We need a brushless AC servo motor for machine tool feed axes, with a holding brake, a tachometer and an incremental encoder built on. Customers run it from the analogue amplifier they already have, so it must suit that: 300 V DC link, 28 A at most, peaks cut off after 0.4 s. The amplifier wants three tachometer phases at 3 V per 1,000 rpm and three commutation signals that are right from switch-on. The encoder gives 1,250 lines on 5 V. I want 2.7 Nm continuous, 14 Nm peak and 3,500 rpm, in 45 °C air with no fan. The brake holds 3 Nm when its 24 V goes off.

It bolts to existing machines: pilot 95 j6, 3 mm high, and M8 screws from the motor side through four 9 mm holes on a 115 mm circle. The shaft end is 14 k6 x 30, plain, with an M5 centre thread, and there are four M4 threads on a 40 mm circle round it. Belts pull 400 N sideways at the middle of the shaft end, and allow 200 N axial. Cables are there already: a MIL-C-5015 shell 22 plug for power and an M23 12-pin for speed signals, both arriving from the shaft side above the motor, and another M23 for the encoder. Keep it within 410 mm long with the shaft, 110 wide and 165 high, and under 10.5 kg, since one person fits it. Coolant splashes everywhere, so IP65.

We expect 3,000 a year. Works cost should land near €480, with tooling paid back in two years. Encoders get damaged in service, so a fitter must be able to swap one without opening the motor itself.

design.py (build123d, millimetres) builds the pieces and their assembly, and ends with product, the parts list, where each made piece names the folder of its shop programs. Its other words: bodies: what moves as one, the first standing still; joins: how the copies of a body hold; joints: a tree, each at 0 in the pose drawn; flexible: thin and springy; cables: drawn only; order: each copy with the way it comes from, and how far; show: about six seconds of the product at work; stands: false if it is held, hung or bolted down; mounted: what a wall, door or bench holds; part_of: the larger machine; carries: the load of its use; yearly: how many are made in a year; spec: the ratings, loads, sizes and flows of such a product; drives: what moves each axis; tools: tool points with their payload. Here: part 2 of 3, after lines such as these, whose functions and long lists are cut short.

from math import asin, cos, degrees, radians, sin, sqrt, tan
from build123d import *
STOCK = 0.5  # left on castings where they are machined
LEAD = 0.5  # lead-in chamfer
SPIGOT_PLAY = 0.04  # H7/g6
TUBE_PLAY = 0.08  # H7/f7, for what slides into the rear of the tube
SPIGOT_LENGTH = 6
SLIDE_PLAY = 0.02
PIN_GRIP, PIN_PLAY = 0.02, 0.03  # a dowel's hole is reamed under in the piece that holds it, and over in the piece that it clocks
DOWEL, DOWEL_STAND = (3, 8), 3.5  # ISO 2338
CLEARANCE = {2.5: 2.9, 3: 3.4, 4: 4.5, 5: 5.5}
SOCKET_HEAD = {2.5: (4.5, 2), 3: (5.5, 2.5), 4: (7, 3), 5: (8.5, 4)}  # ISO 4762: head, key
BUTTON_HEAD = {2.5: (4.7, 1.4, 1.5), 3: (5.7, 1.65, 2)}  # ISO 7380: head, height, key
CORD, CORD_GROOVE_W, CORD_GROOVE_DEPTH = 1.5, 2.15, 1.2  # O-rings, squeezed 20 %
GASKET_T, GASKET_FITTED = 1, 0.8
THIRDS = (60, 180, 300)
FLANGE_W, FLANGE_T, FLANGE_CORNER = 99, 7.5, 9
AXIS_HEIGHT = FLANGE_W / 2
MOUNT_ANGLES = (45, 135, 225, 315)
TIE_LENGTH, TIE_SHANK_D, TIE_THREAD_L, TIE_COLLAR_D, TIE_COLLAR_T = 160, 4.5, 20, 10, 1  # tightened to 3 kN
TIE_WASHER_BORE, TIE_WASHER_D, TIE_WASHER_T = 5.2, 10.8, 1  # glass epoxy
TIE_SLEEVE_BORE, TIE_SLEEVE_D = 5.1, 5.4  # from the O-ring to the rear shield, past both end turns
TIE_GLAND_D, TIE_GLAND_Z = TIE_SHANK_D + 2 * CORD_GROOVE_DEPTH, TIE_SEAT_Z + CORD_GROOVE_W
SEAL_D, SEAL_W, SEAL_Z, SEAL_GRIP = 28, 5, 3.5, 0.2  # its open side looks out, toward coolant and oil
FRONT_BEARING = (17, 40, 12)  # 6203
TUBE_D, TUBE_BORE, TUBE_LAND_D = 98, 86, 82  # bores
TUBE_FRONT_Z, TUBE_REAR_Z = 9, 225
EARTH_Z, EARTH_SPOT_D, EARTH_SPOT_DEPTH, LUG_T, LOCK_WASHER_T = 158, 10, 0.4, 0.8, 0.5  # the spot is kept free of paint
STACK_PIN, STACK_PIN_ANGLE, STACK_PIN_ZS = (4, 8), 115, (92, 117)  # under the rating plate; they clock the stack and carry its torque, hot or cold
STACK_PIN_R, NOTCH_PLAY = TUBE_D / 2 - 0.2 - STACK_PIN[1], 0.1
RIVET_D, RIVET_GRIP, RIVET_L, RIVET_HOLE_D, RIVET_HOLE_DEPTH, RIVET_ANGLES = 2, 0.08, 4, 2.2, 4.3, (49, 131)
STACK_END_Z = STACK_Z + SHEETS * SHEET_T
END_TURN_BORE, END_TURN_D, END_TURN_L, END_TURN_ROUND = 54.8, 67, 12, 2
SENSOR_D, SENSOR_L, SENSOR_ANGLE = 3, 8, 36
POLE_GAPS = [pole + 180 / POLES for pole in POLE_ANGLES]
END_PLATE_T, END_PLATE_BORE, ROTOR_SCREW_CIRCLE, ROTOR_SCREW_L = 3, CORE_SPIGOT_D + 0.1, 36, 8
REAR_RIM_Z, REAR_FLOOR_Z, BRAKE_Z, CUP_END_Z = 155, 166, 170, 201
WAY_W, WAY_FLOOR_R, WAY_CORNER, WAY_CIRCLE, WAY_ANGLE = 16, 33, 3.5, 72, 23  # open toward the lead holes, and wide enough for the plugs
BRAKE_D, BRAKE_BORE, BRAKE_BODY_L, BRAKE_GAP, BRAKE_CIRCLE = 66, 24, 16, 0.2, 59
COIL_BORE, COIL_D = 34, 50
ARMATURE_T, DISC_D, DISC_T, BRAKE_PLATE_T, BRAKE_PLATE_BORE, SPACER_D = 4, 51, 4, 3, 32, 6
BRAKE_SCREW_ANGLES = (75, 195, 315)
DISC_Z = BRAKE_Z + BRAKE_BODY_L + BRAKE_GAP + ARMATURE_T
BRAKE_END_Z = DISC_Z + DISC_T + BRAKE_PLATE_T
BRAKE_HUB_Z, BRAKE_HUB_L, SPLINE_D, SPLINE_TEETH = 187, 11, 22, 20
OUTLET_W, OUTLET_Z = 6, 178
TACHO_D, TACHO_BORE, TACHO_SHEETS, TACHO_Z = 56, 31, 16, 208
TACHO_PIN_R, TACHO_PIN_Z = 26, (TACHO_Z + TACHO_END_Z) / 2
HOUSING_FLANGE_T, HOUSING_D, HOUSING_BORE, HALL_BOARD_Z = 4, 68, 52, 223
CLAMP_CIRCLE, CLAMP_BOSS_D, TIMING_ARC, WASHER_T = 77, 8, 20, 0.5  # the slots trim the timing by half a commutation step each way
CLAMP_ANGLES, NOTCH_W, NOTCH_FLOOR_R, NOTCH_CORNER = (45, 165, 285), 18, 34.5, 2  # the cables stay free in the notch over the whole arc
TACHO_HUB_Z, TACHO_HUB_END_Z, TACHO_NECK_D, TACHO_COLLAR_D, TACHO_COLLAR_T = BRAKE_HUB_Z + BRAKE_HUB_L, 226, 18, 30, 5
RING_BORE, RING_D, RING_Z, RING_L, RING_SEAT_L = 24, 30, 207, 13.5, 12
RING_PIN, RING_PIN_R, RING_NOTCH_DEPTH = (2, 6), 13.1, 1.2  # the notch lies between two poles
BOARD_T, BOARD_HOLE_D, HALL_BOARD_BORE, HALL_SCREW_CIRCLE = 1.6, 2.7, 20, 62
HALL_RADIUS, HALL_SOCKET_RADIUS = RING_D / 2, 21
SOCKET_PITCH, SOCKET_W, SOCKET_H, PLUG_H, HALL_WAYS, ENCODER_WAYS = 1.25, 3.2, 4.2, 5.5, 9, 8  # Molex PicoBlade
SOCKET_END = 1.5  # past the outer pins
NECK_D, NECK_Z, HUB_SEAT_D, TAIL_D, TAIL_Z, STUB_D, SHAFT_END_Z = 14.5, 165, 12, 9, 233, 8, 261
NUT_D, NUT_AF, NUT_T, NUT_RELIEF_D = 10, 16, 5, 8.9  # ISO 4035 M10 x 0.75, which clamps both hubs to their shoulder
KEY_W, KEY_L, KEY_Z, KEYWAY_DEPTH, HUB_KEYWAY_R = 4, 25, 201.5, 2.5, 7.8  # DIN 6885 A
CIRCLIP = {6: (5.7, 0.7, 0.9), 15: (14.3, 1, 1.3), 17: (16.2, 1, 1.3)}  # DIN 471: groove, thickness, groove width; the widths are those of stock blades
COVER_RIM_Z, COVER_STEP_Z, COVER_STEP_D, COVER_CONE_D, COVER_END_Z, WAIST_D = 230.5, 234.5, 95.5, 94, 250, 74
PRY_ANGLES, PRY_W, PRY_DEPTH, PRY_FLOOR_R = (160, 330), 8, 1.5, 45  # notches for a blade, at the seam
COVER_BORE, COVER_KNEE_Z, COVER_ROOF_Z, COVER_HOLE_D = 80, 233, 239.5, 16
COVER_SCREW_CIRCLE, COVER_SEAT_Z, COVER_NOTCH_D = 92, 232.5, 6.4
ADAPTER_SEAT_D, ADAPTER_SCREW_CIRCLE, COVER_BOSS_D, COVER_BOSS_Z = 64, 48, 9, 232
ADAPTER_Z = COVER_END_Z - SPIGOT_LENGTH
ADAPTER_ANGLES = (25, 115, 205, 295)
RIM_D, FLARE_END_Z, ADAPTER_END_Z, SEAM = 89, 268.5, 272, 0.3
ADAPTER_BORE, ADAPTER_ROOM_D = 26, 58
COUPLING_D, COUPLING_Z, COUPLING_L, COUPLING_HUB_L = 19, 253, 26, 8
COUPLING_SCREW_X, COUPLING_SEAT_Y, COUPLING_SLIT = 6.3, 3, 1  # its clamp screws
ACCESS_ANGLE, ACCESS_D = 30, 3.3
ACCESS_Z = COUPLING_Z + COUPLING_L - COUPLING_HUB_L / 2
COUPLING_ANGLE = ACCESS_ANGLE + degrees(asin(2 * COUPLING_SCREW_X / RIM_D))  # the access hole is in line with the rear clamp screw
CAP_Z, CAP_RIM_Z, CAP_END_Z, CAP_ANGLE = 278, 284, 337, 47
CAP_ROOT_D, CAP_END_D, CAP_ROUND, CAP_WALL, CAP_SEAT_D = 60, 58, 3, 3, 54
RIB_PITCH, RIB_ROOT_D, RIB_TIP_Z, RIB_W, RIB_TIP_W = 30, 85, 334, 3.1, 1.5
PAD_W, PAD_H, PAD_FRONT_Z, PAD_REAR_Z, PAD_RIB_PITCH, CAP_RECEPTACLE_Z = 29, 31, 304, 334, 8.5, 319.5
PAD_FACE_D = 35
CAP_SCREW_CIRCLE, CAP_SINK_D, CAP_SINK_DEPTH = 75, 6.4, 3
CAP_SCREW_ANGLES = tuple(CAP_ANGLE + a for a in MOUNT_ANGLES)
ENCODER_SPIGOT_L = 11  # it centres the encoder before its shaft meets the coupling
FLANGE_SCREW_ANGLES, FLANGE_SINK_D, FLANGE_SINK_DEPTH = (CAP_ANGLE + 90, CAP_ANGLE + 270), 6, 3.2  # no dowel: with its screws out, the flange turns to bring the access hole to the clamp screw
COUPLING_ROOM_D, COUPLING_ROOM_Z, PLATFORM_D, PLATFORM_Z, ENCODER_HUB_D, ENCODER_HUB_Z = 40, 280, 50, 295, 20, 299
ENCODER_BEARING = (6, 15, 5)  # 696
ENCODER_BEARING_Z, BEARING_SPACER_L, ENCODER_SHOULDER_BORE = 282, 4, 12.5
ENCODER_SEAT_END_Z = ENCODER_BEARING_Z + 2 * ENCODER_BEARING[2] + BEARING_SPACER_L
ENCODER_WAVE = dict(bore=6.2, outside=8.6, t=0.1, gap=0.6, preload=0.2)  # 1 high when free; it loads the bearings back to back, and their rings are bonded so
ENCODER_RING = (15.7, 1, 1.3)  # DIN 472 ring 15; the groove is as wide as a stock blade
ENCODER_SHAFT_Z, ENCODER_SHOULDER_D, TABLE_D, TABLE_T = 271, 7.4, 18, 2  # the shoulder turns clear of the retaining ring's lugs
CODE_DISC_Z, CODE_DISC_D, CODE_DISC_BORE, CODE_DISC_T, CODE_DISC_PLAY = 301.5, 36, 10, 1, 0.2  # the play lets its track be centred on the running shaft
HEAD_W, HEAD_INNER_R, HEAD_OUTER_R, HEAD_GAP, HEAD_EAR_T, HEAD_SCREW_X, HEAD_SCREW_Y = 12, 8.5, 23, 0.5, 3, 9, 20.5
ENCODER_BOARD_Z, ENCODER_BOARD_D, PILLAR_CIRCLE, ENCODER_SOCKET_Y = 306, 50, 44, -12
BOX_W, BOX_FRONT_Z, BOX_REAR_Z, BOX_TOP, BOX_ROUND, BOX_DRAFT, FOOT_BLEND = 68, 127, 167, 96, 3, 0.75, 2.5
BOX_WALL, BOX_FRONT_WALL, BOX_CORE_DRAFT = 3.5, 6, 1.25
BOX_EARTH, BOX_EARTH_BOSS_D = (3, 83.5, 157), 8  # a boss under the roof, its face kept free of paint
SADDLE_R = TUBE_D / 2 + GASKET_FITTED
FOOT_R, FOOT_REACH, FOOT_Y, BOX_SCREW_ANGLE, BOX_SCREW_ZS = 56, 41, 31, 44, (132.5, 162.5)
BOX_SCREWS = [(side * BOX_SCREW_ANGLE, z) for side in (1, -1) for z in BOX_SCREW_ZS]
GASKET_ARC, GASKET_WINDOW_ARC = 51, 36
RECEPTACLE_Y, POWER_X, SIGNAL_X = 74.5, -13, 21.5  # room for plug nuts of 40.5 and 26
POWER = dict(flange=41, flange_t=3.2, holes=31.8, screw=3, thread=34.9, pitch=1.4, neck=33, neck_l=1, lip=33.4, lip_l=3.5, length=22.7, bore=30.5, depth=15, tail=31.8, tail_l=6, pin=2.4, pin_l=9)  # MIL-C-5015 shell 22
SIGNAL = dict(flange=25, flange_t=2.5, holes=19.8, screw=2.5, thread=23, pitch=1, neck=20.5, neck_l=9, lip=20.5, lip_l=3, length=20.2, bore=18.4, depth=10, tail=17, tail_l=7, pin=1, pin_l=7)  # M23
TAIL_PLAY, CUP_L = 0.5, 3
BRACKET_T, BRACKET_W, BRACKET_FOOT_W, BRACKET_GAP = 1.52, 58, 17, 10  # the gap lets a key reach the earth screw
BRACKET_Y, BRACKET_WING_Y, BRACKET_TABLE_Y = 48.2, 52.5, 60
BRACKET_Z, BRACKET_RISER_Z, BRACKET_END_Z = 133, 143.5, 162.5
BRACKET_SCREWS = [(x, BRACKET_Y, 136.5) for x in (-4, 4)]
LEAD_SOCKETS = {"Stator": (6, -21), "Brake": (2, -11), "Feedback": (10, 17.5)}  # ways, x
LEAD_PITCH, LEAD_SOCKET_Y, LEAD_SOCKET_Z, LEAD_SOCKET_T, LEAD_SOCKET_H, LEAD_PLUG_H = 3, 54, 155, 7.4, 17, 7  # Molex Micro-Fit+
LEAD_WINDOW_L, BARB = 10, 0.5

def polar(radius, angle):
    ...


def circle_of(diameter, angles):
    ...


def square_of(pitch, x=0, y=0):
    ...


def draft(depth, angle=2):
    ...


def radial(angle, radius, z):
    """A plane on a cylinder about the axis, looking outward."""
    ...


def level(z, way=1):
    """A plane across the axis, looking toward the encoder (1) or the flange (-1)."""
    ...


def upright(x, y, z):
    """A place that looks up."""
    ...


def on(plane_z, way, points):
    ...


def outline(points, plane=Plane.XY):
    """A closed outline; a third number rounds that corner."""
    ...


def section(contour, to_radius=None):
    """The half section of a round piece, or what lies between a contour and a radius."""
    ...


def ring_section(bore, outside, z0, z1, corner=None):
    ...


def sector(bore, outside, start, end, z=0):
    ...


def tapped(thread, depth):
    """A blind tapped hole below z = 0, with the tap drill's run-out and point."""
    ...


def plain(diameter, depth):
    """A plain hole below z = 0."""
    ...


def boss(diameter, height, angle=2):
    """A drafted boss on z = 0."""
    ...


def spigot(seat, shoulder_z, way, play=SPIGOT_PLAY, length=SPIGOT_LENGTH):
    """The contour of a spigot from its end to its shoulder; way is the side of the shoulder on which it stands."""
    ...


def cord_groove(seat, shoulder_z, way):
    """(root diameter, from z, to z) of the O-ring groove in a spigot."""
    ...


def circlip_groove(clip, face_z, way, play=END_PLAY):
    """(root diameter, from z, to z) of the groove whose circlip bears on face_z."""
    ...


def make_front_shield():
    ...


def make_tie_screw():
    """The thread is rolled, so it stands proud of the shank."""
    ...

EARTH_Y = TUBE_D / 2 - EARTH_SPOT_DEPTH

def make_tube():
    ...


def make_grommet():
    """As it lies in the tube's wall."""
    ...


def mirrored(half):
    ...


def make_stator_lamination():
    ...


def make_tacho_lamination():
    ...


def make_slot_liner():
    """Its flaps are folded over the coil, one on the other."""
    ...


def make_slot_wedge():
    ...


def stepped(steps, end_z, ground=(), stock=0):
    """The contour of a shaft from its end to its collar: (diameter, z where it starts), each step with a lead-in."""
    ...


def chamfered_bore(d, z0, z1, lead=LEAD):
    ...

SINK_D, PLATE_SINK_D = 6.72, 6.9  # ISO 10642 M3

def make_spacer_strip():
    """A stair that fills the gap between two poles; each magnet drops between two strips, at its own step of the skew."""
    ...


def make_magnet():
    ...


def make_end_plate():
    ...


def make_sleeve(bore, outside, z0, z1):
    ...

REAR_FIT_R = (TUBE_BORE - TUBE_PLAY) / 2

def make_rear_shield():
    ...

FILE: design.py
# ---------------------------------------------------------------- Brake (bought)


def spline(play, z):
    root, tip, pitch = SPLINE_D / 2 - 1.2 + play, SPLINE_D / 2 + 1 + play, 360 / SPLINE_TEETH
    flank = [(root, -0.32 - play / 4), (tip, -0.13 - play / 4), (tip, 0.13 + play / 4), (root, 0.32 + play / 4)]
    return outline([polar(r, (k + part) * pitch) for k in range(SPLINE_TEETH) for r, part in flank], level(z))


def keyed_bore(z):
    with BuildSketch(level(z)) as bore:
        Circle(HUB_SEAT_D / 2)
        Rectangle(KEY_W, HUB_KEYWAY_R, align=(Align.CENTER, Align.MIN))
    return bore.sketch


def make_brake_body():
    """Magnet with its potted coil and springs, armature, spacers and pressure plate."""
    pole_z, screws = BRAKE_Z + BRAKE_BODY_L, circle_of(BRAKE_CIRCLE, BRAKE_SCREW_ANGLES)
    with BuildPart() as brake:
        revolve(ring_section(BRAKE_BORE, BRAKE_D, BRAKE_Z, pole_z), Axis.Z)
        revolve(ring_section(COIL_BORE, COIL_D, pole_z - 0.5, pole_z), Axis.Z, mode=Mode.SUBTRACT)
        revolve(ring_section(BRAKE_PLATE_BORE, BRAKE_D, pole_z + BRAKE_GAP, DISC_Z), Axis.Z)
        revolve(ring_section(BRAKE_PLATE_BORE, BRAKE_D, DISC_Z + DISC_T, BRAKE_END_Z), Axis.Z)
        with BuildSketch(level(pole_z)):
            with Locations(screws):
                Circle(SPACER_D / 2)
        extrude(amount=DISC_Z + DISC_T - pole_z)
        with BuildSketch(radial(WAY_ANGLE, BRAKE_D / 2 - 1, OUTLET_Z + OUTLET_W / 2)):
            RectangleRounded(OUTLET_W, OUTLET_W, 1)
        extrude(amount=OUTLET_W)
        with Locations(on(BRAKE_END_Z, 1, screws)):
            Hole(CLEARANCE[3] / 2)
    return brake.part


def make_brake_disc():
    with BuildPart() as disc:
        revolve(ring_section(0, DISC_D, DISC_Z, DISC_Z + DISC_T), Axis.Z)
        extrude(spline(0.04, DISC_Z), amount=DISC_T, mode=Mode.SUBTRACT)
    return disc.part


def make_brake_hub():
    with BuildPart() as hub:
        extrude(spline(0, BRAKE_HUB_Z), amount=BRAKE_HUB_L)
        extrude(keyed_bore(BRAKE_HUB_Z), amount=BRAKE_HUB_L, mode=Mode.SUBTRACT)
    return hub.part


# ---------------------------------------------------------------- Tachometer

RING_SEAT_R = RING_BORE / 2 - 0.03
TACHO_HUB_REAR = [
    (TACHO_NECK_D / 2 - SEAM, TACHO_HUB_END_Z), (TACHO_NECK_D / 2, TACHO_HUB_END_Z - SEAM), (TACHO_NECK_D / 2, RING_Z + RING_SEAT_L), (RING_SEAT_R - LEAD, RING_Z + RING_SEAT_L),
    (RING_SEAT_R, RING_Z + RING_SEAT_L - LEAD), (RING_SEAT_R, RING_Z), (TACHO_COLLAR_D / 2, RING_Z), (TACHO_COLLAR_D / 2, RING_Z - TACHO_COLLAR_T),
]
RING_PIN_PLACE = polar(RING_PIN_R, POLE_GAPS[0])
TACHO_HUB_FRONT = [(TACHO_NECK_D / 2 - LEAD, TACHO_HUB_Z), (TACHO_NECK_D / 2, TACHO_HUB_Z + LEAD), (TACHO_NECK_D / 2, RING_Z - TACHO_COLLAR_T)]
HOUSING_FLANGE_Z = CUP_END_Z + HOUSING_FLANGE_T
HOUSING_OUTSIDE = [
    (HOUSING_D / 2 - SEAM, HALL_BOARD_Z), (HOUSING_D / 2, HALL_BOARD_Z - SEAM), (HOUSING_D / 2, HOUSING_FLANGE_Z), (REAR_FIT_R, HOUSING_FLANGE_Z),
    (REAR_FIT_R, CUP_END_Z + LEAD), (REAR_FIT_R - LEAD, CUP_END_Z),
]
HOUSING_INSIDE = [(TACHO_D / 2 + LEAD, HALL_BOARD_Z), (TACHO_D / 2, HALL_BOARD_Z - LEAD), (TACHO_D / 2, TACHO_Z), (HOUSING_BORE / 2, TACHO_Z), (HOUSING_BORE / 2, CUP_END_Z)]
BOARD_THREAD_DEPTH = 5.5


def make_tacho_hub():
    with BuildPart() as hub:
        revolve(section([*TACHO_HUB_REAR, *TACHO_HUB_FRONT[::-1], *chamfered_bore(HUB_SEAT_D, TACHO_HUB_Z, TACHO_HUB_END_Z, SEAM)]), Axis.Z)
        extrude(keyed_bore(TACHO_HUB_Z), amount=TACHO_HUB_END_Z - TACHO_HUB_Z, mode=Mode.SUBTRACT)
        with Locations(on(RING_Z, 1, [RING_PIN_PLACE])):
            add(plain(RING_PIN[0] - PIN_GRIP, TACHO_COLLAR_T), mode=Mode.SUBTRACT)
    return hub.part


def make_tacho_magnet_ring():
    with BuildPart() as ring:
        revolve(ring_section(RING_BORE, RING_D, RING_Z, RING_Z + RING_L), Axis.Z)
        with BuildSketch(level(RING_Z)):
            with PolarLocations(RING_PIN_R, 1, 90 + POLE_GAPS[0]):
                Rectangle(RING_D - RING_BORE, RING_PIN[0] + NOTCH_PLAY)
        extrude(amount=RING_NOTCH_DEPTH, mode=Mode.SUBTRACT)
    return ring.part


def make_tacho_housing():
    with BuildPart() as housing:
        revolve(section([*HOUSING_OUTSIDE, *HOUSING_INSIDE[::-1]]), Axis.Z)
        with BuildSketch(level(CUP_END_Z)):
            for a in CLAMP_ANGLES:  # the housing turns in these slots to set the commutation
                with BuildLine(mode=Mode.PRIVATE) as path:
                    CenterArc((0, 0), CLAMP_CIRCLE / 2, 90 + a - TIMING_ARC / 2, TIMING_ARC)
                SlotArc(path.wire(), CLEARANCE[3])
        extrude(amount=HOUSING_FLANGE_T, mode=Mode.SUBTRACT)
        with BuildSketch(level(CUP_END_Z)):
            with PolarLocations(NOTCH_FLOOR_R + NOTCH_W, 1, 90 - WAY_ANGLE):
                RectangleRounded(2 * NOTCH_W, NOTCH_W, NOTCH_CORNER)
        extrude(amount=HOUSING_FLANGE_T, mode=Mode.SUBTRACT)
        with Locations(on(HALL_BOARD_Z, 1, circle_of(HALL_SCREW_CIRCLE, THIRDS))):
            add(tapped(2.5, BOARD_THREAD_DEPTH), mode=Mode.SUBTRACT)
        with Locations(radial(STACK_PIN_ANGLE, HOUSING_D / 2, TACHO_PIN_Z)):
            add(plain(DOWEL[0] - PIN_GRIP, DOWEL[1]), mode=Mode.SUBTRACT)
    return housing.part


def board(outside, bore, screw_circle):
    with BuildPart() as laminate:
        with BuildSketch():
            Circle(outside / 2)
            if bore:
                Circle(bore / 2, mode=Mode.SUBTRACT)
            with Locations(circle_of(screw_circle, THIRDS)):
                Circle(BOARD_HOLE_D / 2, mode=Mode.SUBTRACT)
        extrude(amount=BOARD_T)
    return laminate.part


def make_hall_board():
    return board(HOUSING_D, HALL_BOARD_BORE, HALL_SCREW_CIRCLE)


def make_encoder_board():
    return board(ENCODER_BOARD_D, 0, PILLAR_CIRCLE)


def plug_outline(ways, z):
    """A keyed PicoBlade housing."""
    with BuildSketch(level(z)) as plug:
        Rectangle(ways * SOCKET_PITCH + 0.5, SOCKET_W - 1.3)
        with Locations((0, SOCKET_W / 2 - 0.6)):
            Rectangle(2, 0.6)
    return plug.sketch


def make_socket(ways):
    with BuildPart() as socket:
        Box((ways - 1) * SOCKET_PITCH + 2 * SOCKET_END, SOCKET_W, SOCKET_H, align=(Align.CENTER, Align.CENTER, Align.MIN))
        extrude(plug_outline(ways, 1), amount=SOCKET_H, mode=Mode.SUBTRACT)
    return socket.part


def make_plug(ways):
    with BuildPart() as plug:
        extrude(plug_outline(ways, 1), amount=PLUG_H - 1)
    return plug.part


# ---------------------------------------------------------------- End cover, adapter and coupling

COVER_SPIGOT = [(COVER_BORE / 2 - 1, TUBE_REAR_Z - SPIGOT_LENGTH), *spigot(TUBE_BORE, TUBE_REAR_Z, -1, TUBE_PLAY), (TUBE_D / 2 + 1, TUBE_REAR_Z)]
COVER_CORD_GROOVE = cord_groove(TUBE_BORE, TUBE_REAR_Z, -1)
COVER_SEAT = [(ADAPTER_SEAT_D / 2 + LEAD, COVER_END_Z), (ADAPTER_SEAT_D / 2, COVER_END_Z - 1), (ADAPTER_SEAT_D / 2, ADAPTER_Z), (COVER_HOLE_D / 2 - 1, ADAPTER_Z)]
ADAPTER_THREAD_DEPTH = 7.5


def pry_notches():
    """What the core forms in the cover's shoulder."""
    with BuildPart() as notches:
        for angle in PRY_ANGLES:
            with BuildSketch(level(TUBE_REAR_Z - STOCK)):
                with PolarLocations(PRY_FLOOR_R + PRY_W / 2, 1, 90 + angle):
                    RectangleRounded(PRY_W, PRY_W, 1.5)
            extrude(amount=PRY_DEPTH + STOCK, taper=8)
    return notches.part


def end_cover_casting():
    spigot_r, seat, nose, shoulder = TUBE_BORE / 2 + STOCK, ADAPTER_SEAT_D / 2 - STOCK, TUBE_REAR_Z - SPIGOT_LENGTH - STOCK, TUBE_REAR_Z - STOCK
    with BuildPart() as casting:
        revolve(section([
            (COVER_BORE / 2 + 0.2, nose), (spigot_r, nose), (spigot_r + 0.3, shoulder, 0.6), (TUBE_D / 2, shoulder), (TUBE_D / 2 - 0.2, COVER_RIM_Z),
            (COVER_STEP_D / 2, COVER_STEP_Z), (COVER_CONE_D / 2, COVER_STEP_Z), (WAIST_D / 2, COVER_END_Z + STOCK), (seat + 0.2, COVER_END_Z + STOCK), (seat - 0.2, ADAPTER_Z + STOCK, 0.6), (COVER_HOLE_D / 2 + 0.4, ADAPTER_Z + STOCK),
            (COVER_HOLE_D / 2, COVER_ROOF_Z), (ADAPTER_SEAT_D / 2 + 3, COVER_ROOF_Z, 3), (COVER_BORE / 2 - 0.5, COVER_KNEE_Z + 2, 3),
        ]), Axis.Z)
        with Locations(on(COVER_ROOF_Z + 1, -1, circle_of(ADAPTER_SCREW_CIRCLE, ADAPTER_ANGLES))):
            add(boss(COVER_BOSS_D, COVER_ROOF_Z + 1 - COVER_BOSS_Z, 3))
        add(pry_notches(), mode=Mode.SUBTRACT)
    return casting.part


def make_end_cover():
    with BuildPart() as cover:
        add(end_cover_casting())
        revolve(section([*COVER_SPIGOT, (COVER_SPIGOT[-1][0], CUP_END_Z), (COVER_SPIGOT[0][0], CUP_END_Z)]), Axis.Z, mode=Mode.SUBTRACT)
        revolve(ring_section(COVER_CORD_GROOVE[0], TUBE_D, *COVER_CORD_GROOVE[1:]), Axis.Z, mode=Mode.SUBTRACT)
        revolve(ring_section(0, TUBE_D, COVER_END_Z, COVER_END_Z + 1), Axis.Z, mode=Mode.SUBTRACT)
        revolve(section(COVER_SEAT[:-1], 0), Axis.Z, mode=Mode.SUBTRACT)
        with Locations(on(COVER_END_Z, 1, circle_of(COVER_SCREW_CIRCLE, THIRDS))):
            add(plain(COVER_NOTCH_D, COVER_END_Z - COVER_SEAT_Z), mode=Mode.SUBTRACT)
            add(plain(CLEARANCE[3], COVER_END_Z - TUBE_REAR_Z), mode=Mode.SUBTRACT)
        with Locations(on(ADAPTER_Z, 1, circle_of(ADAPTER_SCREW_CIRCLE, ADAPTER_ANGLES))):
            add(tapped(4, ADAPTER_THREAD_DEPTH), mode=Mode.SUBTRACT)
    return cover.part


WAIST_Z = COVER_END_Z + 0.1
ADAPTER_OUTSIDE = [
    *spigot(ADAPTER_SEAT_D, COVER_END_Z, -1)[:2], ((ADAPTER_SEAT_D - SPIGOT_PLAY) / 2, WAIST_Z), (WAIST_D / 2, WAIST_Z),
    (RIM_D / 2, FLARE_END_Z), (RIM_D / 2, ADAPTER_END_Z - SEAM), (RIM_D / 2 - SEAM, ADAPTER_END_Z),
]
ADAPTER_INSIDE = [
    (ADAPTER_SEAT_D / 2 + LEAD, ADAPTER_END_Z), (ADAPTER_SEAT_D / 2, ADAPTER_END_Z - 1), (ADAPTER_SEAT_D / 2, ADAPTER_END_Z - ENCODER_SPIGOT_L - 1),
    (ADAPTER_ROOM_D / 2, ADAPTER_END_Z - ENCODER_SPIGOT_L - 4), (ADAPTER_ROOM_D / 2, COVER_END_Z), (ADAPTER_BORE / 2, COVER_END_Z), (ADAPTER_BORE / 2, ADAPTER_Z),
]
ADAPTER_CORD_GROOVE = cord_groove(ADAPTER_SEAT_D, COVER_END_Z, -1)
CAP_THREAD_DEPTH = 8
ADAPTER_THREADS = circle_of(CAP_SCREW_CIRCLE, CAP_SCREW_ANGLES + FLANGE_SCREW_ANGLES)


def make_adapter():
    with BuildPart() as adapter:
        revolve(section([*ADAPTER_OUTSIDE, *ADAPTER_INSIDE]), Axis.Z)
        revolve(ring_section(ADAPTER_CORD_GROOVE[0], WAIST_D, *ADAPTER_CORD_GROOVE[1:]), Axis.Z, mode=Mode.SUBTRACT)
        with Locations(on(COVER_END_Z, 1, circle_of(ADAPTER_SCREW_CIRCLE, ADAPTER_ANGLES))):
            add(plain(CLEARANCE[4], SPIGOT_LENGTH), mode=Mode.SUBTRACT)
        with Locations(on(ADAPTER_END_Z, 1, ADAPTER_THREADS)):
            add(tapped(3, CAP_THREAD_DEPTH), mode=Mode.SUBTRACT)
    return adapter.part


COUPLING_SCREWS = [(COUPLING_SCREW_X, COUPLING_SEAT_Y, z) for z in (COUPLING_Z + COUPLING_HUB_L / 2, ACCESS_Z)]


def make_coupling():
    """Each hub is slit along and half across, and its screw draws it shut on the shaft."""
    z0, z1, folds = COUPLING_Z + COUPLING_HUB_L, COUPLING_Z + COUPLING_L - COUPLING_HUB_L, 5
    wave = [(COUPLING_D / 2 - (1 if k % 2 else 3), z0 + (z1 - z0) * k / (2 * folds)) for k in range(2 * folds + 1)]
    with BuildPart() as coupling:
        revolve(ring_section(STUB_D, COUPLING_D, COUPLING_Z, z0), Axis.Z)
        revolve(section([*wave, *((r - 0.8, z) for r, z in reversed(wave))]), Axis.Z)
        revolve(ring_section(ENCODER_BEARING[0], COUPLING_D, z1, COUPLING_Z + COUPLING_L), Axis.Z)
        for end, way in ((COUPLING_Z, 1), (COUPLING_Z + COUPLING_L, -1)):
            with BuildSketch(level(end)):
                Rectangle(COUPLING_D, COUPLING_SLIT, align=(Align.MIN, Align.CENTER))
            extrude(amount=way * (COUPLING_HUB_L - 1), mode=Mode.SUBTRACT)
            with BuildSketch(level(end + way * (COUPLING_HUB_L - 1))):
                Rectangle(COUPLING_D, COUPLING_D, align=(Align.MIN, Align.CENTER))
            extrude(amount=-way * SEAM, mode=Mode.SUBTRACT)
        with Locations([upright(*seat) for seat in COUPLING_SCREWS]):
            Cylinder(SOCKET_HEAD[2.5][0] / 2 + 0.1, COUPLING_D, align=(Align.CENTER, Align.CENTER, Align.MIN), mode=Mode.SUBTRACT)
            add(plain(CLEARANCE[2.5], COUPLING_SEAT_Y), mode=Mode.SUBTRACT)
            add(plain(2.5, COUPLING_D), mode=Mode.SUBTRACT)
    return coupling.part


# ---------------------------------------------------------------- Encoder

ENCODER_FLANGE_FRONT = [*spigot(ADAPTER_SEAT_D, ADAPTER_END_Z, -1, length=ENCODER_SPIGOT_L), (RIM_D / 2, ADAPTER_END_Z)]
ENCODER_FLANGE_REAR = [
    (ENCODER_HUB_D / 2, ENCODER_HUB_Z), (ENCODER_HUB_D / 2, PLATFORM_Z), (PLATFORM_D / 2, PLATFORM_Z), (PLATFORM_D / 2, CAP_RIM_Z),
    *spigot(CAP_SEAT_D, CAP_Z, 1), (RIM_D / 2, CAP_Z),
]
ENCODER_FLANGE_ROOM = [(COUPLING_ROOM_D / 2, ADAPTER_END_Z - ENCODER_SPIGOT_L), (COUPLING_ROOM_D / 2, COUPLING_ROOM_Z), (ENCODER_SHOULDER_BORE / 2, COUPLING_ROOM_Z)]
ENCODER_SEAT_R = (ENCODER_BEARING[1] + SLIDE_PLAY) / 2
ENCODER_FLANGE_SEAT = [(ENCODER_SEAT_R + SEAM, ENCODER_HUB_Z), (ENCODER_SEAT_R, ENCODER_HUB_Z - SEAM), (ENCODER_SEAT_R, ENCODER_BEARING_Z), (ENCODER_SHOULDER_BORE / 2, ENCODER_BEARING_Z)]
ENCODER_CORD_GROOVES = [cord_groove(ADAPTER_SEAT_D, ADAPTER_END_Z, -1), cord_groove(CAP_SEAT_D, CAP_Z, 1)]
ENCODER_RING_GROOVE = circlip_groove(ENCODER_RING, ENCODER_SEAT_END_Z, 1)
HEAD_SCREWS = [(-HEAD_SCREW_X, HEAD_SCREW_Y), (HEAD_SCREW_X, HEAD_SCREW_Y)]
PLATFORM_HOLES = [*circle_of(PILLAR_CIRCLE, THIRDS), *HEAD_SCREWS]
PLATFORM_THREAD_DEPTH, PLUG_THREAD_DEPTH = 6, 6
ACCESS_MOUTH = Rot(0, 0, COUPLING_ANGLE) * upright(COUPLING_SCREW_X, sqrt((RIM_D / 2) ** 2 - COUPLING_SCREW_X**2), ACCESS_Z)


def make_encoder_flange():
    with BuildPart() as flange:
        revolve(section([*ENCODER_FLANGE_FRONT, *ENCODER_FLANGE_REAR[::-1], *ENCODER_FLANGE_SEAT, *ENCODER_FLANGE_ROOM[::-1]]), Axis.Z)
        for root, z0, z1 in ENCODER_CORD_GROOVES:
            revolve(ring_section(root, RIM_D, z0, z1), Axis.Z, mode=Mode.SUBTRACT)
        revolve(ring_section(0, *ENCODER_RING_GROOVE), Axis.Z, mode=Mode.SUBTRACT)
        with Locations(on(CAP_Z, 1, ADAPTER_THREADS)):
            add(plain(CLEARANCE[3], CAP_Z - ADAPTER_END_Z), mode=Mode.SUBTRACT)
        with Locations(on(CAP_Z, 1, circle_of(CAP_SCREW_CIRCLE, FLANGE_SCREW_ANGLES))):
            add(plain(FLANGE_SINK_D, FLANGE_SINK_DEPTH), mode=Mode.SUBTRACT)
        with Locations(on(PLATFORM_Z, 1, PLATFORM_HOLES)):
            add(tapped(2.5, PLATFORM_THREAD_DEPTH), mode=Mode.SUBTRACT)
        with Locations(ACCESS_MOUTH):  # a key reaches the coupling through this hole
            add(plain(ACCESS_D, RIM_D / 2 - COUPLING_D / 2), mode=Mode.SUBTRACT)
            add(plain(4, PLUG_THREAD_DEPTH), mode=Mode.SUBTRACT)
    return flange.part


ENCODER_SHAFT_END_Z = CODE_DISC_Z + CODE_DISC_T + 1
ENCODER_SHAFT_FRONT = [
    *stepped([(ENCODER_BEARING[0] - SLIDE_PLAY, ENCODER_SHAFT_Z)], ENCODER_SEAT_END_Z),
    (ENCODER_SHOULDER_D / 2, ENCODER_SEAT_END_Z), (ENCODER_SHOULDER_D / 2, CODE_DISC_Z - TABLE_T),  # square, so that the bearing has its whole face
    *stepped([(TABLE_D, CODE_DISC_Z - TABLE_T)], CODE_DISC_Z),
]
ENCODER_SHAFT_REAR = stepped([(CODE_DISC_BORE - CODE_DISC_PLAY, ENCODER_SHAFT_END_Z)], CODE_DISC_Z)
ENCODER_WAVE_Z = ENCODER_BEARING_Z - ENCODER_WAVE["gap"]
ENCODER_SHAFT_GROOVE = circlip_groove(CIRCLIP[6], ENCODER_WAVE_Z, -1, 0)


def make_encoder_shaft():
    with BuildPart() as shaft:
        revolve(section([*ENCODER_SHAFT_FRONT, *ENCODER_SHAFT_REAR[::-1]], 0), Axis.Z)
        revolve(ring_section(ENCODER_SHAFT_GROOVE[0], TABLE_D, *ENCODER_SHAFT_GROOVE[1:]), Axis.Z, mode=Mode.SUBTRACT)
    return shaft.part


BEARING_SPACER = (ENCODER_SHOULDER_BORE, ENCODER_BEARING[1] - 0.1, 0, BEARING_SPACER_L)


def make_bearing_spacer():
    return make_sleeve(*BEARING_SPACER)

def make_reading_head():
    """Its hollow face seats on the hub, which is turned with the bearings' bore."""
    with BuildPart() as head:
        with BuildSketch(level(PLATFORM_Z)):
            with Locations((0, HEAD_INNER_R)):
                Rectangle(HEAD_W, HEAD_OUTER_R - HEAD_INNER_R, align=(Align.CENTER, Align.MIN))
            Circle(ENCODER_HUB_D / 2, mode=Mode.SUBTRACT)
        extrude(amount=ENCODER_BOARD_Z - PLATFORM_Z)
        with BuildSketch(level(PLATFORM_Z)):
            with Locations((0, HEAD_SCREW_Y)):
                SlotCenterToCenter(2 * HEAD_SCREW_X, 5)
            with Locations(HEAD_SCREWS):
                Circle(BOARD_HOLE_D / 2, mode=Mode.SUBTRACT)
        extrude(amount=HEAD_EAR_T)
        revolve(ring_section(0, CODE_DISC_D + 2, CODE_DISC_Z - HEAD_GAP, CODE_DISC_Z + CODE_DISC_T + HEAD_GAP), Axis.Z, mode=Mode.SUBTRACT)
    return head.part


PILLAR_L, PILLAR_THREAD = ENCODER_BOARD_Z - PLATFORM_Z, 5


def make_pillar():
    with BuildPart() as pillar:
        with BuildSketch():
            RegularPolygon(2, 6, major_radius=False)
        extrude(amount=PILLAR_L)
        Cylinder(1.25, PILLAR_THREAD, align=(Align.CENTER, Align.CENTER, Align.MAX))
        with Locations((0, 0, PILLAR_L)):
            add(tapped(2.5, PILLAR_THREAD + 1), mode=Mode.SUBTRACT)
    return pillar.part


CAP_RIM = [(CAP_SEAT_D / 2 - 1, CAP_Z), (RIM_D / 2 - SEAM, CAP_Z), (RIM_D / 2, CAP_Z + SEAM), (RIM_D / 2, CAP_RIM_Z + 1)]
CAP_SEAT = [(CAP_SEAT_D / 2 + LEAD, CAP_Z), (CAP_SEAT_D / 2, CAP_Z + 1), (CAP_SEAT_D / 2, CAP_RIM_Z + 1), (CAP_SEAT_D / 2 - 1, CAP_RIM_Z + 2)]
CAP_RECEPTACLE_HOLES = square_of(SIGNAL["holes"])


def rib(x, inner, root_r, tip_r, tip_z):
    """A gusset that rises from the cap's rim."""
    with BuildPart() as gusset:
        for z, outer, width in ((CAP_RIM_Z - 0.5, root_r, RIB_W), (tip_z, tip_r, RIB_TIP_W)):
            with BuildSketch(level(z)):
                with Locations((x, inner)):
                    Rectangle(width, outer - inner, align=(Align.CENTER, Align.MIN))
        loft(ruled=True)
    return gusset.part


def encoder_cap_room():
    """What the core forms inside the cap."""
    face, roof = CAP_Z - STOCK, CAP_END_Z - CAP_WALL
    with BuildPart() as room:
        revolve(section([(0, face), (CAP_SEAT_D / 2 - STOCK + 0.2, face), (CAP_END_D / 2 - CAP_WALL - 0.6, roof, 2), (0, roof)]), Axis.Z)
    return room.part


def encoder_cap_casting():
    """The receptacle's pad lies toward +y."""
    rim, face = RIM_D / 2 + STOCK, CAP_Z - STOCK
    with BuildPart() as casting:
        revolve(section([(rim, face), (rim - 0.3, CAP_RIM_Z), (CAP_ROOT_D / 2, CAP_RIM_Z, 1), (CAP_END_D / 2, CAP_END_Z, CAP_ROUND), (0, CAP_END_Z), (0, face)]), Axis.Z)
        for z in (CAP_RIM_Z - 0.5, PAD_FRONT_Z, PAD_REAR_Z):  # the pad fills the room between two ribs, and narrows to the receptacle
            top = PAD_H + STOCK + draft(PAD_REAR_Z - z, 0.8)
            half = PAD_W / 2 if z == PAD_REAR_Z else top * tan(radians(RIB_PITCH))
            add(outline(mirrored([(PAD_W / 2 + draft(PAD_REAR_Z - z, 0.6), CAP_END_D / 2 - 5), (half, top)]), level(z)))
        loft(ruled=True)
        with PolarLocations(0, 360 // RIB_PITCH - 1, RIB_PITCH, 360 - RIB_PITCH):
            add(rib(0, CAP_SEAT_D / 2, RIB_ROOT_D / 2, CAP_END_D / 2 + 0.4, RIB_TIP_Z))
        for x in (-PAD_RIB_PITCH, 0, PAD_RIB_PITCH):
            add(rib(x, CAP_SEAT_D / 2, sqrt((RIB_ROOT_D / 2) ** 2 - x**2), PAD_H + STOCK, PAD_FRONT_Z))
        add(encoder_cap_room(), mode=Mode.SUBTRACT)
        with Locations(on(CAP_RIM_Z, -1, circle_of(CAP_SCREW_CIRCLE, MOUNT_ANGLES))):
            add(boss(CAP_SINK_D, CAP_SINK_DEPTH, 5), mode=Mode.SUBTRACT)
    return casting.part


def make_encoder_cap():
    pad = radial(0, PAD_H, CAP_RECEPTACLE_Z)
    with BuildPart() as cap:
        add(encoder_cap_casting())
        revolve(section([*CAP_RIM, (RIM_D, CAP_RIM[-1][1]), (RIM_D, ADAPTER_END_Z), (CAP_RIM[0][0], ADAPTER_END_Z)]), Axis.Z, mode=Mode.SUBTRACT)
        revolve(section(CAP_SEAT, 0), Axis.Z, mode=Mode.SUBTRACT)
        with BuildSketch(pad):
            Circle(PAD_FACE_D / 2)
            Rectangle(PAD_W, 2 * PAD_W, align=(Align.MIN, Align.CENTER))
        extrude(amount=3, mode=Mode.SUBTRACT)
        with Locations(pad):
            add(plain(SIGNAL["tail"] + TAIL_PLAY, 12), mode=Mode.SUBTRACT)
            with Locations(CAP_RECEPTACLE_HOLES):
                add(plain(SIGNAL["screw"], 12), mode=Mode.SUBTRACT)
        with Locations(on(CAP_Z, -1, circle_of(CAP_SCREW_CIRCLE, MOUNT_ANGLES))):
            add(plain(CLEARANCE[3], CAP_RIM_Z - CAP_Z), mode=Mode.SUBTRACT)
    return cap.part


# ---------------------------------------------------------------- Terminal box and receptacles

BOX_RECEPTACLES = [(POWER, POWER_X), (SIGNAL, SIGNAL_X)]
BOX_HEIGHT, BOX_THREAD_DEPTH, BOX_OPENING_DEPTH, EARTH_THREAD_DEPTH = BOX_TOP - FOOT_Y, BOX_FRONT_WALL + 1.5, BOX_FRONT_WALL + 2, 8
BOX_EARTH_SEAT = Location(Plane(BOX_EARTH, x_dir=(1, 0, 0), z_dir=(0, -1, 0)))
BOX_FOOT_REAR_Z = BOX_REAR_Z + draft(BOX_HEIGHT, BOX_DRAFT)


def box_plan(y, half_width, z0, z1, corner):
    with BuildSketch(radial(0, y, (z0 + z1) / 2)) as plan:
        RectangleRounded(z1 - z0, 2 * half_width, corner)
    return plan.sketch


def terminal_box_room():
    """What the core forms inside the box."""
    with BuildPart() as room:
        for y in (FOOT_Y - 1, BOX_TOP - BOX_WALL):
            lean = draft(y - SADDLE_R, BOX_CORE_DRAFT)
            add(box_plan(y, BOX_W / 2 - BOX_WALL + 0.3 - lean, BOX_FRONT_Z + BOX_FRONT_WALL - 1 + lean, BOX_REAR_Z - BOX_WALL + 0.3 - lean, 1.5))
        loft(ruled=True)
        fillet(room.edges().group_by(Axis.Y)[-1], 1)
    return room.part


def terminal_box_casting():
    front, lean, boss_l = BOX_FRONT_Z - 0.2, draft(BOX_HEIGHT, BOX_DRAFT), BOX_TOP - BOX_WALL + 1 - BOX_EARTH[1]
    with BuildPart() as feet:
        extrude(box_plan(FOOT_Y, FOOT_REACH, front - lean, BOX_FOOT_REAR_Z, BOX_ROUND), amount=BOX_HEIGHT / 2, taper=BOX_DRAFT)
        revolve(ring_section(0, 2 * FOOT_R, BOX_FRONT_Z - 5, BOX_REAR_Z + 5), Axis.Z, mode=Mode.INTERSECT)
    with BuildPart() as casting:
        extrude(box_plan(FOOT_Y, BOX_W / 2 + lean, front - lean, BOX_FOOT_REAR_Z, BOX_ROUND + lean), amount=BOX_HEIGHT, taper=BOX_DRAFT)
        fillet(casting.edges().group_by(Axis.Y)[-1], BOX_ROUND - 0.2)
        add(feet.part)
        roots = casting.edges().filter_by(lambda e: e.length > BOX_W / 3 and abs(Vector(e.center().X, e.center().Y).length - FOOT_R) < 0.1)
        fillet(roots.filter_by_position(Axis.X, -FOOT_REACH + 3, FOOT_REACH - 3), FOOT_BLEND)
        revolve(ring_section(0, 2 * SADDLE_R, BOX_FRONT_Z - 5, BOX_REAR_Z + 5), Axis.Z, mode=Mode.SUBTRACT)
        add(terminal_box_room(), mode=Mode.SUBTRACT)
        with Locations(BOX_EARTH_SEAT * Pos(0, 0, -boss_l)):
            add(boss(BOX_EARTH_BOSS_D, boss_l, 3))
        with Locations(BOX_EARTH_SEAT * Rot(180, 0, 0)):  # cored lead for the tap drill
            add(boss(2.4, EARTH_THREAD_DEPTH, 2.5), mode=Mode.SUBTRACT)
    return casting.part


def make_terminal_box():
    with BuildPart() as box:
        add(terminal_box_casting())
        split(bisect_by=level(BOX_FRONT_Z), keep=Keep.TOP)
        for kind, x in BOX_RECEPTACLES:
            with Locations(on(BOX_FRONT_Z, -1, [(x, RECEPTACLE_Y)])):
                add(plain(kind["tail"] + TAIL_PLAY, BOX_OPENING_DEPTH), mode=Mode.SUBTRACT)
            with Locations(on(BOX_FRONT_Z, -1, square_of(kind["holes"], x, RECEPTACLE_Y))):
                add(tapped(kind["screw"], BOX_THREAD_DEPTH), mode=Mode.SUBTRACT)
        with Locations([radial(a, FOOT_R, z) for a, z in BOX_SCREWS]):
            add(plain(CLEARANCE[4], FOOT_R - SADDLE_R + 1), mode=Mode.SUBTRACT)
        with Locations(BOX_EARTH_SEAT):
            add(tapped(4, EARTH_THREAD_DEPTH), mode=Mode.SUBTRACT)
    return box.part


GASKET_WINDOW_Z = (BOX_FRONT_Z + BOX_FRONT_WALL - 1, BOX_REAR_Z - BOX_WALL)


def make_box_gasket():
    z0, z1 = GASKET_WINDOW_Z
    with BuildPart() as gasket:
        extrude(sector(TUBE_D, TUBE_D + 2 * GASKET_T, -GASKET_ARC, GASKET_ARC, BOX_FRONT_Z), amount=BOX_FOOT_REAR_Z - BOX_FRONT_Z)
        extrude(sector(TUBE_BORE, FLANGE_W + 2, -GASKET_WINDOW_ARC, GASKET_WINDOW_ARC, z0), amount=z1 - z0, mode=Mode.SUBTRACT)
        fillet(gasket.edges().filter_by(GeomType.LINE).filter_by(lambda e: abs(e.length - GASKET_T) < 0.01), BOX_ROUND)
        with Locations([radial(a, TUBE_D / 2 + GASKET_T, z) for a, z in BOX_SCREWS]):
            add(plain(CLEARANCE[4], 2), mode=Mode.SUBTRACT)
    return gasket.part


def flange_outline(kind, bore):
    with BuildSketch() as flange:
        RectangleRounded(kind["flange"], kind["flange"], 2.6)
        Circle(bore / 2, mode=Mode.SUBTRACT)
        with Locations(square_of(kind["holes"])):
            Circle(kind["screw"] / 2 + 0.1, mode=Mode.SUBTRACT)
    return flange.sketch


def contact_places(kind):
    if kind is POWER:
        return [*circle_of(18, [k * 360 / 7 for k in range(7)]), (0, 0)]
    return [*circle_of(12, range(0, 360, 40)), *circle_of(4.6, THIRDS)]


def make_receptacle_shell(kind):
    """The flange's back is z = 0, and the mouth looks toward +z."""
    start, end, crest = kind["flange_t"] + kind["neck_l"], kind["length"] - kind["lip_l"], kind["thread"] / 2
    turns = round((end - start) / kind["pitch"])
    thread = [(crest - (0 if k % 2 else kind["pitch"] / 2), start + (end - start) * k / (2 * turns)) for k in range(2 * turns + 1)]
    floor, insert = kind["length"] - kind["depth"], kind["tail"] / 2 - 1
    with BuildPart() as shell:
        extrude(flange_outline(kind, kind["tail"]), amount=kind["flange_t"])
        revolve(section([
            (insert, -kind["tail_l"]), (kind["tail"] / 2, -kind["tail_l"]), (kind["tail"] / 2, 0), (kind["neck"] / 2, 0), (kind["neck"] / 2, start), *thread,
            (kind["lip"] / 2, end), (kind["lip"] / 2, kind["length"] - SEAM), (kind["lip"] / 2 - SEAM, kind["length"]), (kind["bore"] / 2, kind["length"]),
            (kind["bore"] / 2, floor), (insert, floor),
        ]), Axis.Z)
        with BuildSketch(level(floor)):  # the polarising key
            with Locations((0, kind["bore"] / 2)):
                Rectangle(kind["pin"] + 0.6, 1.6)
        extrude(amount=kind["depth"] - 1)
    return shell.part


def make_receptacle_insert(kind):
    with BuildPart() as insert:
        with BuildSketch(level(-kind["tail_l"])):
            Circle(kind["tail"] / 2 - 1)
            with Locations(contact_places(kind)):
                Circle(kind["pin"] / 2, mode=Mode.SUBTRACT)
        extrude(amount=kind["tail_l"] + kind["length"] - kind["depth"])
    return insert.part


def make_contact(kind):
    with BuildPart() as pin:
        with BuildSketch(level(-kind["tail_l"] - CUP_L)):
            Circle(kind["pin"] / 2)
        extrude(amount=CUP_L + kind["tail_l"] + kind["length"] - kind["depth"] + kind["pin_l"])
        fillet(pin.edges().group_by(Axis.Z)[-1], kind["pin"] * 0.4)
    return pin.part


def make_receptacle_gasket(kind):
    with BuildPart() as gasket:
        extrude(flange_outline(kind, kind["tail"] + TAIL_PLAY), amount=-GASKET_T)
    return gasket.part


LUG_REACH, LUG_H = 5.8, 9


def make_earth_lug():
    """Its barrel stands upright."""
    with BuildPart() as lug:
        with BuildSketch():
            Circle(4)
            Circle(2.15, mode=Mode.SUBTRACT)
        extrude(amount=LUG_T)
        with Locations((-3, 0, EARTH_SPOT_DEPTH)):
            Box(LUG_REACH - 3, 3, LUG_T - EARTH_SPOT_DEPTH, align=(Align.MAX, Align.CENTER, Align.MIN))
        with Locations((-LUG_REACH, 0, EARTH_SPOT_DEPTH)):
            Cylinder(1.7, LUG_H - EARTH_SPOT_DEPTH, align=(Align.CENTER, Align.CENTER, Align.MIN))
    return lug.part


def lead_socket_width(ways):
    return ways / 2 * LEAD_PITCH + 1


BRACKET_WINDOWS = [(x, lead_socket_width(ways) + 0.2) for ways, x in LEAD_SOCKETS.values()]  # middle, width
BRACKET_GAP_Z = LEAD_SOCKET_Z - LEAD_WINDOW_L / 2


def make_socket_bracket():
    t, top = BRACKET_T, BRACKET_TABLE_Y + BRACKET_T
    profile = [
        (BRACKET_Z, BRACKET_Y), (BRACKET_RISER_Z + t, BRACKET_Y, 2 * t), (BRACKET_RISER_Z + t, BRACKET_TABLE_Y, t), (BRACKET_END_Z, BRACKET_TABLE_Y),
        (BRACKET_END_Z, top), (BRACKET_RISER_Z, top, 2 * t), (BRACKET_RISER_Z, BRACKET_Y + t, t), (BRACKET_Z, BRACKET_Y + t),
    ]
    with BuildPart() as bracket:
        extrude(outline(profile, Plane((0, 0, 0), x_dir=(0, 0, 1), z_dir=(-1, 0, 0))), amount=BRACKET_W / 2, both=True)
        with BuildSketch(level(BRACKET_Z)):
            with Locations([(side * (BRACKET_FOOT_W + BRACKET_W) / 2, BRACKET_WING_Y) for side in (-1, 1)]):
                Rectangle(BRACKET_W, BRACKET_W, align=(Align.CENTER, Align.MAX))
        extrude(amount=BRACKET_END_Z - BRACKET_Z, mode=Mode.SUBTRACT)
        with BuildSketch(radial(0, BRACKET_TABLE_Y, BRACKET_GAP_Z)):
            Rectangle(2 * LEAD_WINDOW_L, BRACKET_GAP, align=(Align.MIN, Align.CENTER))
            for x, width in BRACKET_WINDOWS:
                with Locations((0, x)):
                    Rectangle(LEAD_WINDOW_L, width, align=(Align.MIN, Align.CENTER))
        extrude(amount=t, mode=Mode.SUBTRACT)
        with Locations([upright(*place) * Pos(0, 0, t) for place in BRACKET_SCREWS]):
            add(plain(CLEARANCE[3], t), mode=Mode.SUBTRACT)
    return bracket.part


def lead_nose(ways):
    """The keyed part of a plug that enters its socket."""
    x, y = lead_socket_width(ways) / 2 - 0.6, LEAD_SOCKET_T / 2 - 0.6
    return outline([(x, -y), (x, y - 1), (x - 1, y), (-x, y), (-x, -y)], level(LEAD_SOCKET_H))


def make_lead_socket(ways):
    """It snaps into the bracket from below, up to its ribs."""
    stop, side, edge = BRACKET_TABLE_Y - LEAD_SOCKET_Y, LEAD_SOCKET_T / 2, LEAD_WINDOW_L / 2
    catch, arm = stop + BRACKET_T, edge - 0.7
    rib = [(side, stop - 1.5), (edge + 1, stop - 1.5), (edge + 1, stop), (side, stop)]
    ear = [(side, LEAD_SOCKET_H), (edge - 0.1, LEAD_SOCKET_H), (edge - 0.1, catch + 2), (edge + BARB, catch), (edge - 0.05, catch), (edge - 0.05, stop + 0.5), (arm, stop + 0.5), (arm, LEAD_SOCKET_H - 1.5), (side, LEAD_SOCKET_H - 1.5)]
    with BuildPart() as socket:
        Box(lead_socket_width(ways), LEAD_SOCKET_T, LEAD_SOCKET_H, align=(Align.CENTER, Align.CENTER, Align.MIN))
        for shape in (rib, ear):
            for way in (1, -1):
                extrude(outline([(way * y, z) for y, z in shape], Plane.YZ), amount=LEAD_PITCH / 2, both=True)
        extrude(lead_nose(ways), amount=-LEAD_PLUG_H, mode=Mode.SUBTRACT)
    return socket.part


def make_lead_plug(ways):
    with BuildPart() as plug:
        extrude(lead_nose(ways), amount=-LEAD_PLUG_H)
        with Locations((0, 0, LEAD_SOCKET_H)):
            Box(lead_socket_width(ways), LEAD_SOCKET_T, LEAD_PLUG_H, align=(Align.CENTER, Align.CENTER, Align.MIN))
    return plug.part


# ---------------------------------------------------------------- Standard parts


def hex_key(across, z):
    with BuildSketch(level(z)) as key:
        RegularPolygon(across / 2, 6, major_radius=False)
    return key.sketch


def shank(d, length):
    return [(d / 2, 0.12 * d - length), (0.38 * d, -length), (0, -length)]


def make_cap_screw(d, length):
    head, key = SOCKET_HEAD[d]
    with BuildPart() as screw:
        revolve(section([(0, d), (head / 2 - d / 12, d), (head / 2, 0.9 * d), (head / 2, 0), (d / 2, 0), *shank(d, length)]), Axis.Z)
        extrude(hex_key(key, d), amount=-0.55 * d, mode=Mode.SUBTRACT)
    return screw.part


def make_button_screw(d, length):
    head, height, key = BUTTON_HEAD[d]
    with BuildPart() as screw:
        with BuildSketch(Plane.XZ):
            with BuildLine():
                Polyline((head / 2, 0.15 * height), (head / 2, 0), (d / 2, 0), *shank(d, length), (0, height), (0.65 * key, height))
                RadiusArc((0.65 * key, height), (head / 2, 0.15 * height), head / 2)
            make_face()
        revolve(axis=Axis.Z)
        extrude(hex_key(key, height), amount=-0.65 * height, mode=Mode.SUBTRACT)
    return screw.part


def make_hub_nut():
    with BuildPart() as nut:
        revolve(section([(NUT_AF / 2, 0), (NUT_AF / 2 + 1.5, 1.2), (NUT_AF / 2 + 1.5, NUT_T - 1.2), (NUT_AF / 2, NUT_T)], NUT_D / 2), Axis.Z)
        extrude(hex_key(NUT_AF, 0), amount=NUT_T, mode=Mode.INTERSECT)
    return nut.part


def make_dowel(d, length):
    with BuildPart() as pin:
        Cylinder(d / 2, length, align=(Align.CENTER, Align.CENTER, Align.MIN))
        chamfer(pin.edges().filter_by(GeomType.CIRCLE), d / 10)
    return pin.part


def make_countersunk_screw(length):
    with BuildPart() as screw:
        revolve(section([(0, 0), (SINK_D / 2, 0), (1.5, 1.5 - SINK_D / 2), *shank(3, length)]), Axis.Z)
        extrude(hex_key(2, 0), amount=-1.3, mode=Mode.SUBTRACT)
    return screw.part


def make_set_screw(d, length):
    with BuildPart() as screw:
        revolve(section([(0, 0), (d / 2, 0), *shank(d, length)]), Axis.Z)
        extrude(hex_key(d / 2, 0), amount=-min(0.78 * d, length - 1), mode=Mode.SUBTRACT)
    return screw.part


def make_drive_rivet():
    with BuildPart() as rivet:
        revolve(section([(0, 1.3), (1.8, 1.3, 1.2), (1.8, 0), ((RIVET_D + RIVET_GRIP) / 2, 0), *shank(RIVET_D + RIVET_GRIP, RIVET_L)]), Axis.Z)
    return rivet.part


def ball_track(bore, outside, width, play=0):
    with BuildSketch(Plane.XZ) as balls:
        with Locations(((bore + outside) / 4, width / 2)):
            Circle(0.135 * (outside - bore) + play)
    return balls.sketch


def make_inner_ring(bore, outside, width):
    with BuildPart() as ring:
        revolve(ring_section(bore, bore + 0.32 * (outside - bore), 0, width), Axis.Z)
        revolve(ball_track(bore, outside, width, 0.03), Axis.Z, mode=Mode.SUBTRACT)
    return ring.part


def make_outer_ring(bore, outside, width):
    """With its balls and shields."""
    wall = 0.32 * (outside - bore)
    with BuildPart() as ring:
        revolve(ring_section(outside - wall, outside, 0, width), Axis.Z)
        revolve(ring_section(bore + wall + 0.1, outside - wall, 0.3, width - 0.3), Axis.Z)
        revolve(ball_track(bore, outside, width), Axis.Z)
    return ring.part


def make_circlip(groove, thickness, land):
    """land is the width of the ring: outward from a shaft's groove, inward (negative) from a bore's."""
    bore, outside = sorted((groove, groove + 2 * land))
    gap = 8 if land > 0 else 20
    with BuildPart() as clip:
        extrude(sector(bore, outside, gap, 360 - gap), amount=thickness)
        with Locations(on(thickness, 1, circle_of(groove + land, (gap + 8, -gap - 8)))):
            Hole(abs(land) / 4)
    return clip.part


def make_o_ring(outside):
    with BuildPart() as ring:
        Torus((outside - CORD) / 2, CORD / 2)
    return ring.part


def make_shaft_seal():
    lip, outer = FRONT_BEARING[0] / 2 - 0.2, (SEAL_D + SEAL_GRIP) / 2
    with BuildPart() as seal:
        revolve(section([
            (lip + 1, 0), (outer, 0), (outer, SEAL_W), (outer - 1.5, SEAL_W), (outer - 1.5, 1.5), (lip + 2.2, 1.5), (lip + 1.8, SEAL_W - 0.5),
            (lip + 0.8, SEAL_W - 0.5), (lip, SEAL_W - 1.5),
        ]), Axis.Z)
    return seal.part


def make_wave_spring(bore, outside, t, gap, preload):
    rise, steps = gap + preload - t, 36
    stations = [(360 * k / steps, rise * (1 - cos(radians(3 * 360 * k / steps))) / 2 - preload / 2) for k in range(steps)]
    with BuildPart() as spring:
        for part in (stations[:19], [*stations[18:], (360, stations[0][1])]):
            for angle, z in part:
                add(ring_section(bore, outside, z, z + t).rotate(Axis.Z, angle))
            loft(ruled=True)
    return spring.part


# ---------------------------------------------------------------- Places

MOTOR = Location(Plane((0, 0, AXIS_HEIGHT), x_dir=(0, 1, 0), z_dir=(1, 0, 0)))
ROTOR = MOTOR * Rot(0, 0, COUPLING_ANGLE)
CAP = MOTOR * Rot(0, 0, CAP_ANGLE)
FLANGE_BACK_Z = BOX_FRONT_Z - GASKET_FITTED
POWER_SEAT = MOTOR * on(FLANGE_BACK_Z, -1, [(POWER_X, RECEPTACLE_Y)])[0] * Rot(0, 0, 90)
FEEDBACK_SEAT = MOTOR * on(FLANGE_BACK_Z, -1, [(SIGNAL_X, RECEPTACLE_Y)])[0] * Rot(0, 0, 180)
ENCODER_SEAT = CAP * Location(radial(0, PAD_H + GASKET_FITTED, CAP_RECEPTACLE_Z))
HALL_SOCKET = MOTOR * Rot(0, 0, -WAY_ANGLE) * Pos(0, HALL_SOCKET_RADIUS, HALL_BOARD_Z + BOARD_T)
ENCODER_SOCKET = MOTOR * Pos(0, ENCODER_SOCKET_Y, ENCODER_BOARD_Z + BOARD_T)
SENSOR = MOTOR * Location(radial(SENSOR_ANGLE, END_TURN_D / 2, STACK_END_Z + END_TURN_L * 0.6))
TUBE_LUG, BOX_LUG = MOTOR * Location(radial(0, EARTH_Y, EARTH_Z)), MOTOR * BOX_EARTH_SEAT
LEAD_SEATS = {name: MOTOR * upright(x, LEAD_SOCKET_Y, LEAD_SOCKET_Z) for name, (_, x) in LEAD_SOCKETS.items()}


def around(frame, z, way, diameter, angles):
    return [frame * place for place in on(z, way, circle_of(diameter, angles))]


def flange_screws(seat, kind):
    return [seat * Pos(x, y, kind["flange_t"]) for x, y in square_of(kind["holes"])]


if __name__ == "__main__":
    lamination, tacho_lamination, liner, wedge, magnet = make_stator_lamination(), make_tacho_lamination(), make_slot_liner(), make_slot_wedge(), make_magnet()
    end_plate, rotor_screw, rivet, pillar, washer = make_end_plate(), make_countersunk_screw(ROTOR_SCREW_L), make_drive_rivet(), make_pillar(), make_sleeve(3.2, 7, 0, WASHER_T)
    tie_screw, m4x12, m3x35, m3x16, m3x10 = make_tie_screw(), make_cap_screw(4, 12), make_cap_screw(3, 35), make_cap_screw(3, 16), make_cap_screw(3, 10)
    m3x14, m3x6, lug, lock_washer = make_cap_screw(3, 14), make_cap_screw(3, 6), make_earth_lug(), make_sleeve(4.3, 7, 0, LOCK_WASHER_T)
    m25x8, m25x6, button_m3, button_m25 = make_cap_screw(2.5, 8), make_cap_screw(2.5, 6), make_button_screw(3, 8), make_button_screw(2.5, 8)
    tie_washer, tie_cord = make_sleeve(TIE_WASHER_BORE, TIE_WASHER_D, 0, TIE_WASHER_T), make_o_ring(TIE_SHANK_D + 2 * CORD)
    tie_sleeve, dowel, stack_pin, strip = make_sleeve(TIE_SLEEVE_BORE, TIE_SLEEVE_D, 0, REAR_RIM_Z - TIE_GLAND_Z), make_dowel(*DOWEL), make_dowel(*STACK_PIN), make_spacer_strip()
    tube_cord, adapter_cord, grommet = make_o_ring(TUBE_BORE), make_o_ring(ADAPTER_SEAT_D), make_grommet()
    encoder_inner, encoder_outer = make_inner_ring(*ENCODER_BEARING), make_outer_ring(*ENCODER_BEARING)
    encoder_bearing_zs = (ENCODER_BEARING_Z, ENCODER_SEAT_END_Z - ENCODER_BEARING[2])
    signal_shell, signal_insert, signal_gasket = make_receptacle_shell(SIGNAL), make_receptacle_insert(SIGNAL), make_receptacle_gasket(SIGNAL)
    power_contact, signal_contact = make_contact(POWER), make_contact(SIGNAL)
    assembly = Compound(children=[
        MOTOR * make_tube(),  # Tube-1
        MOTOR * make_front_shield(),  # Front shield-1
        MOTOR * make_rear_shield(),  # Rear shield-1
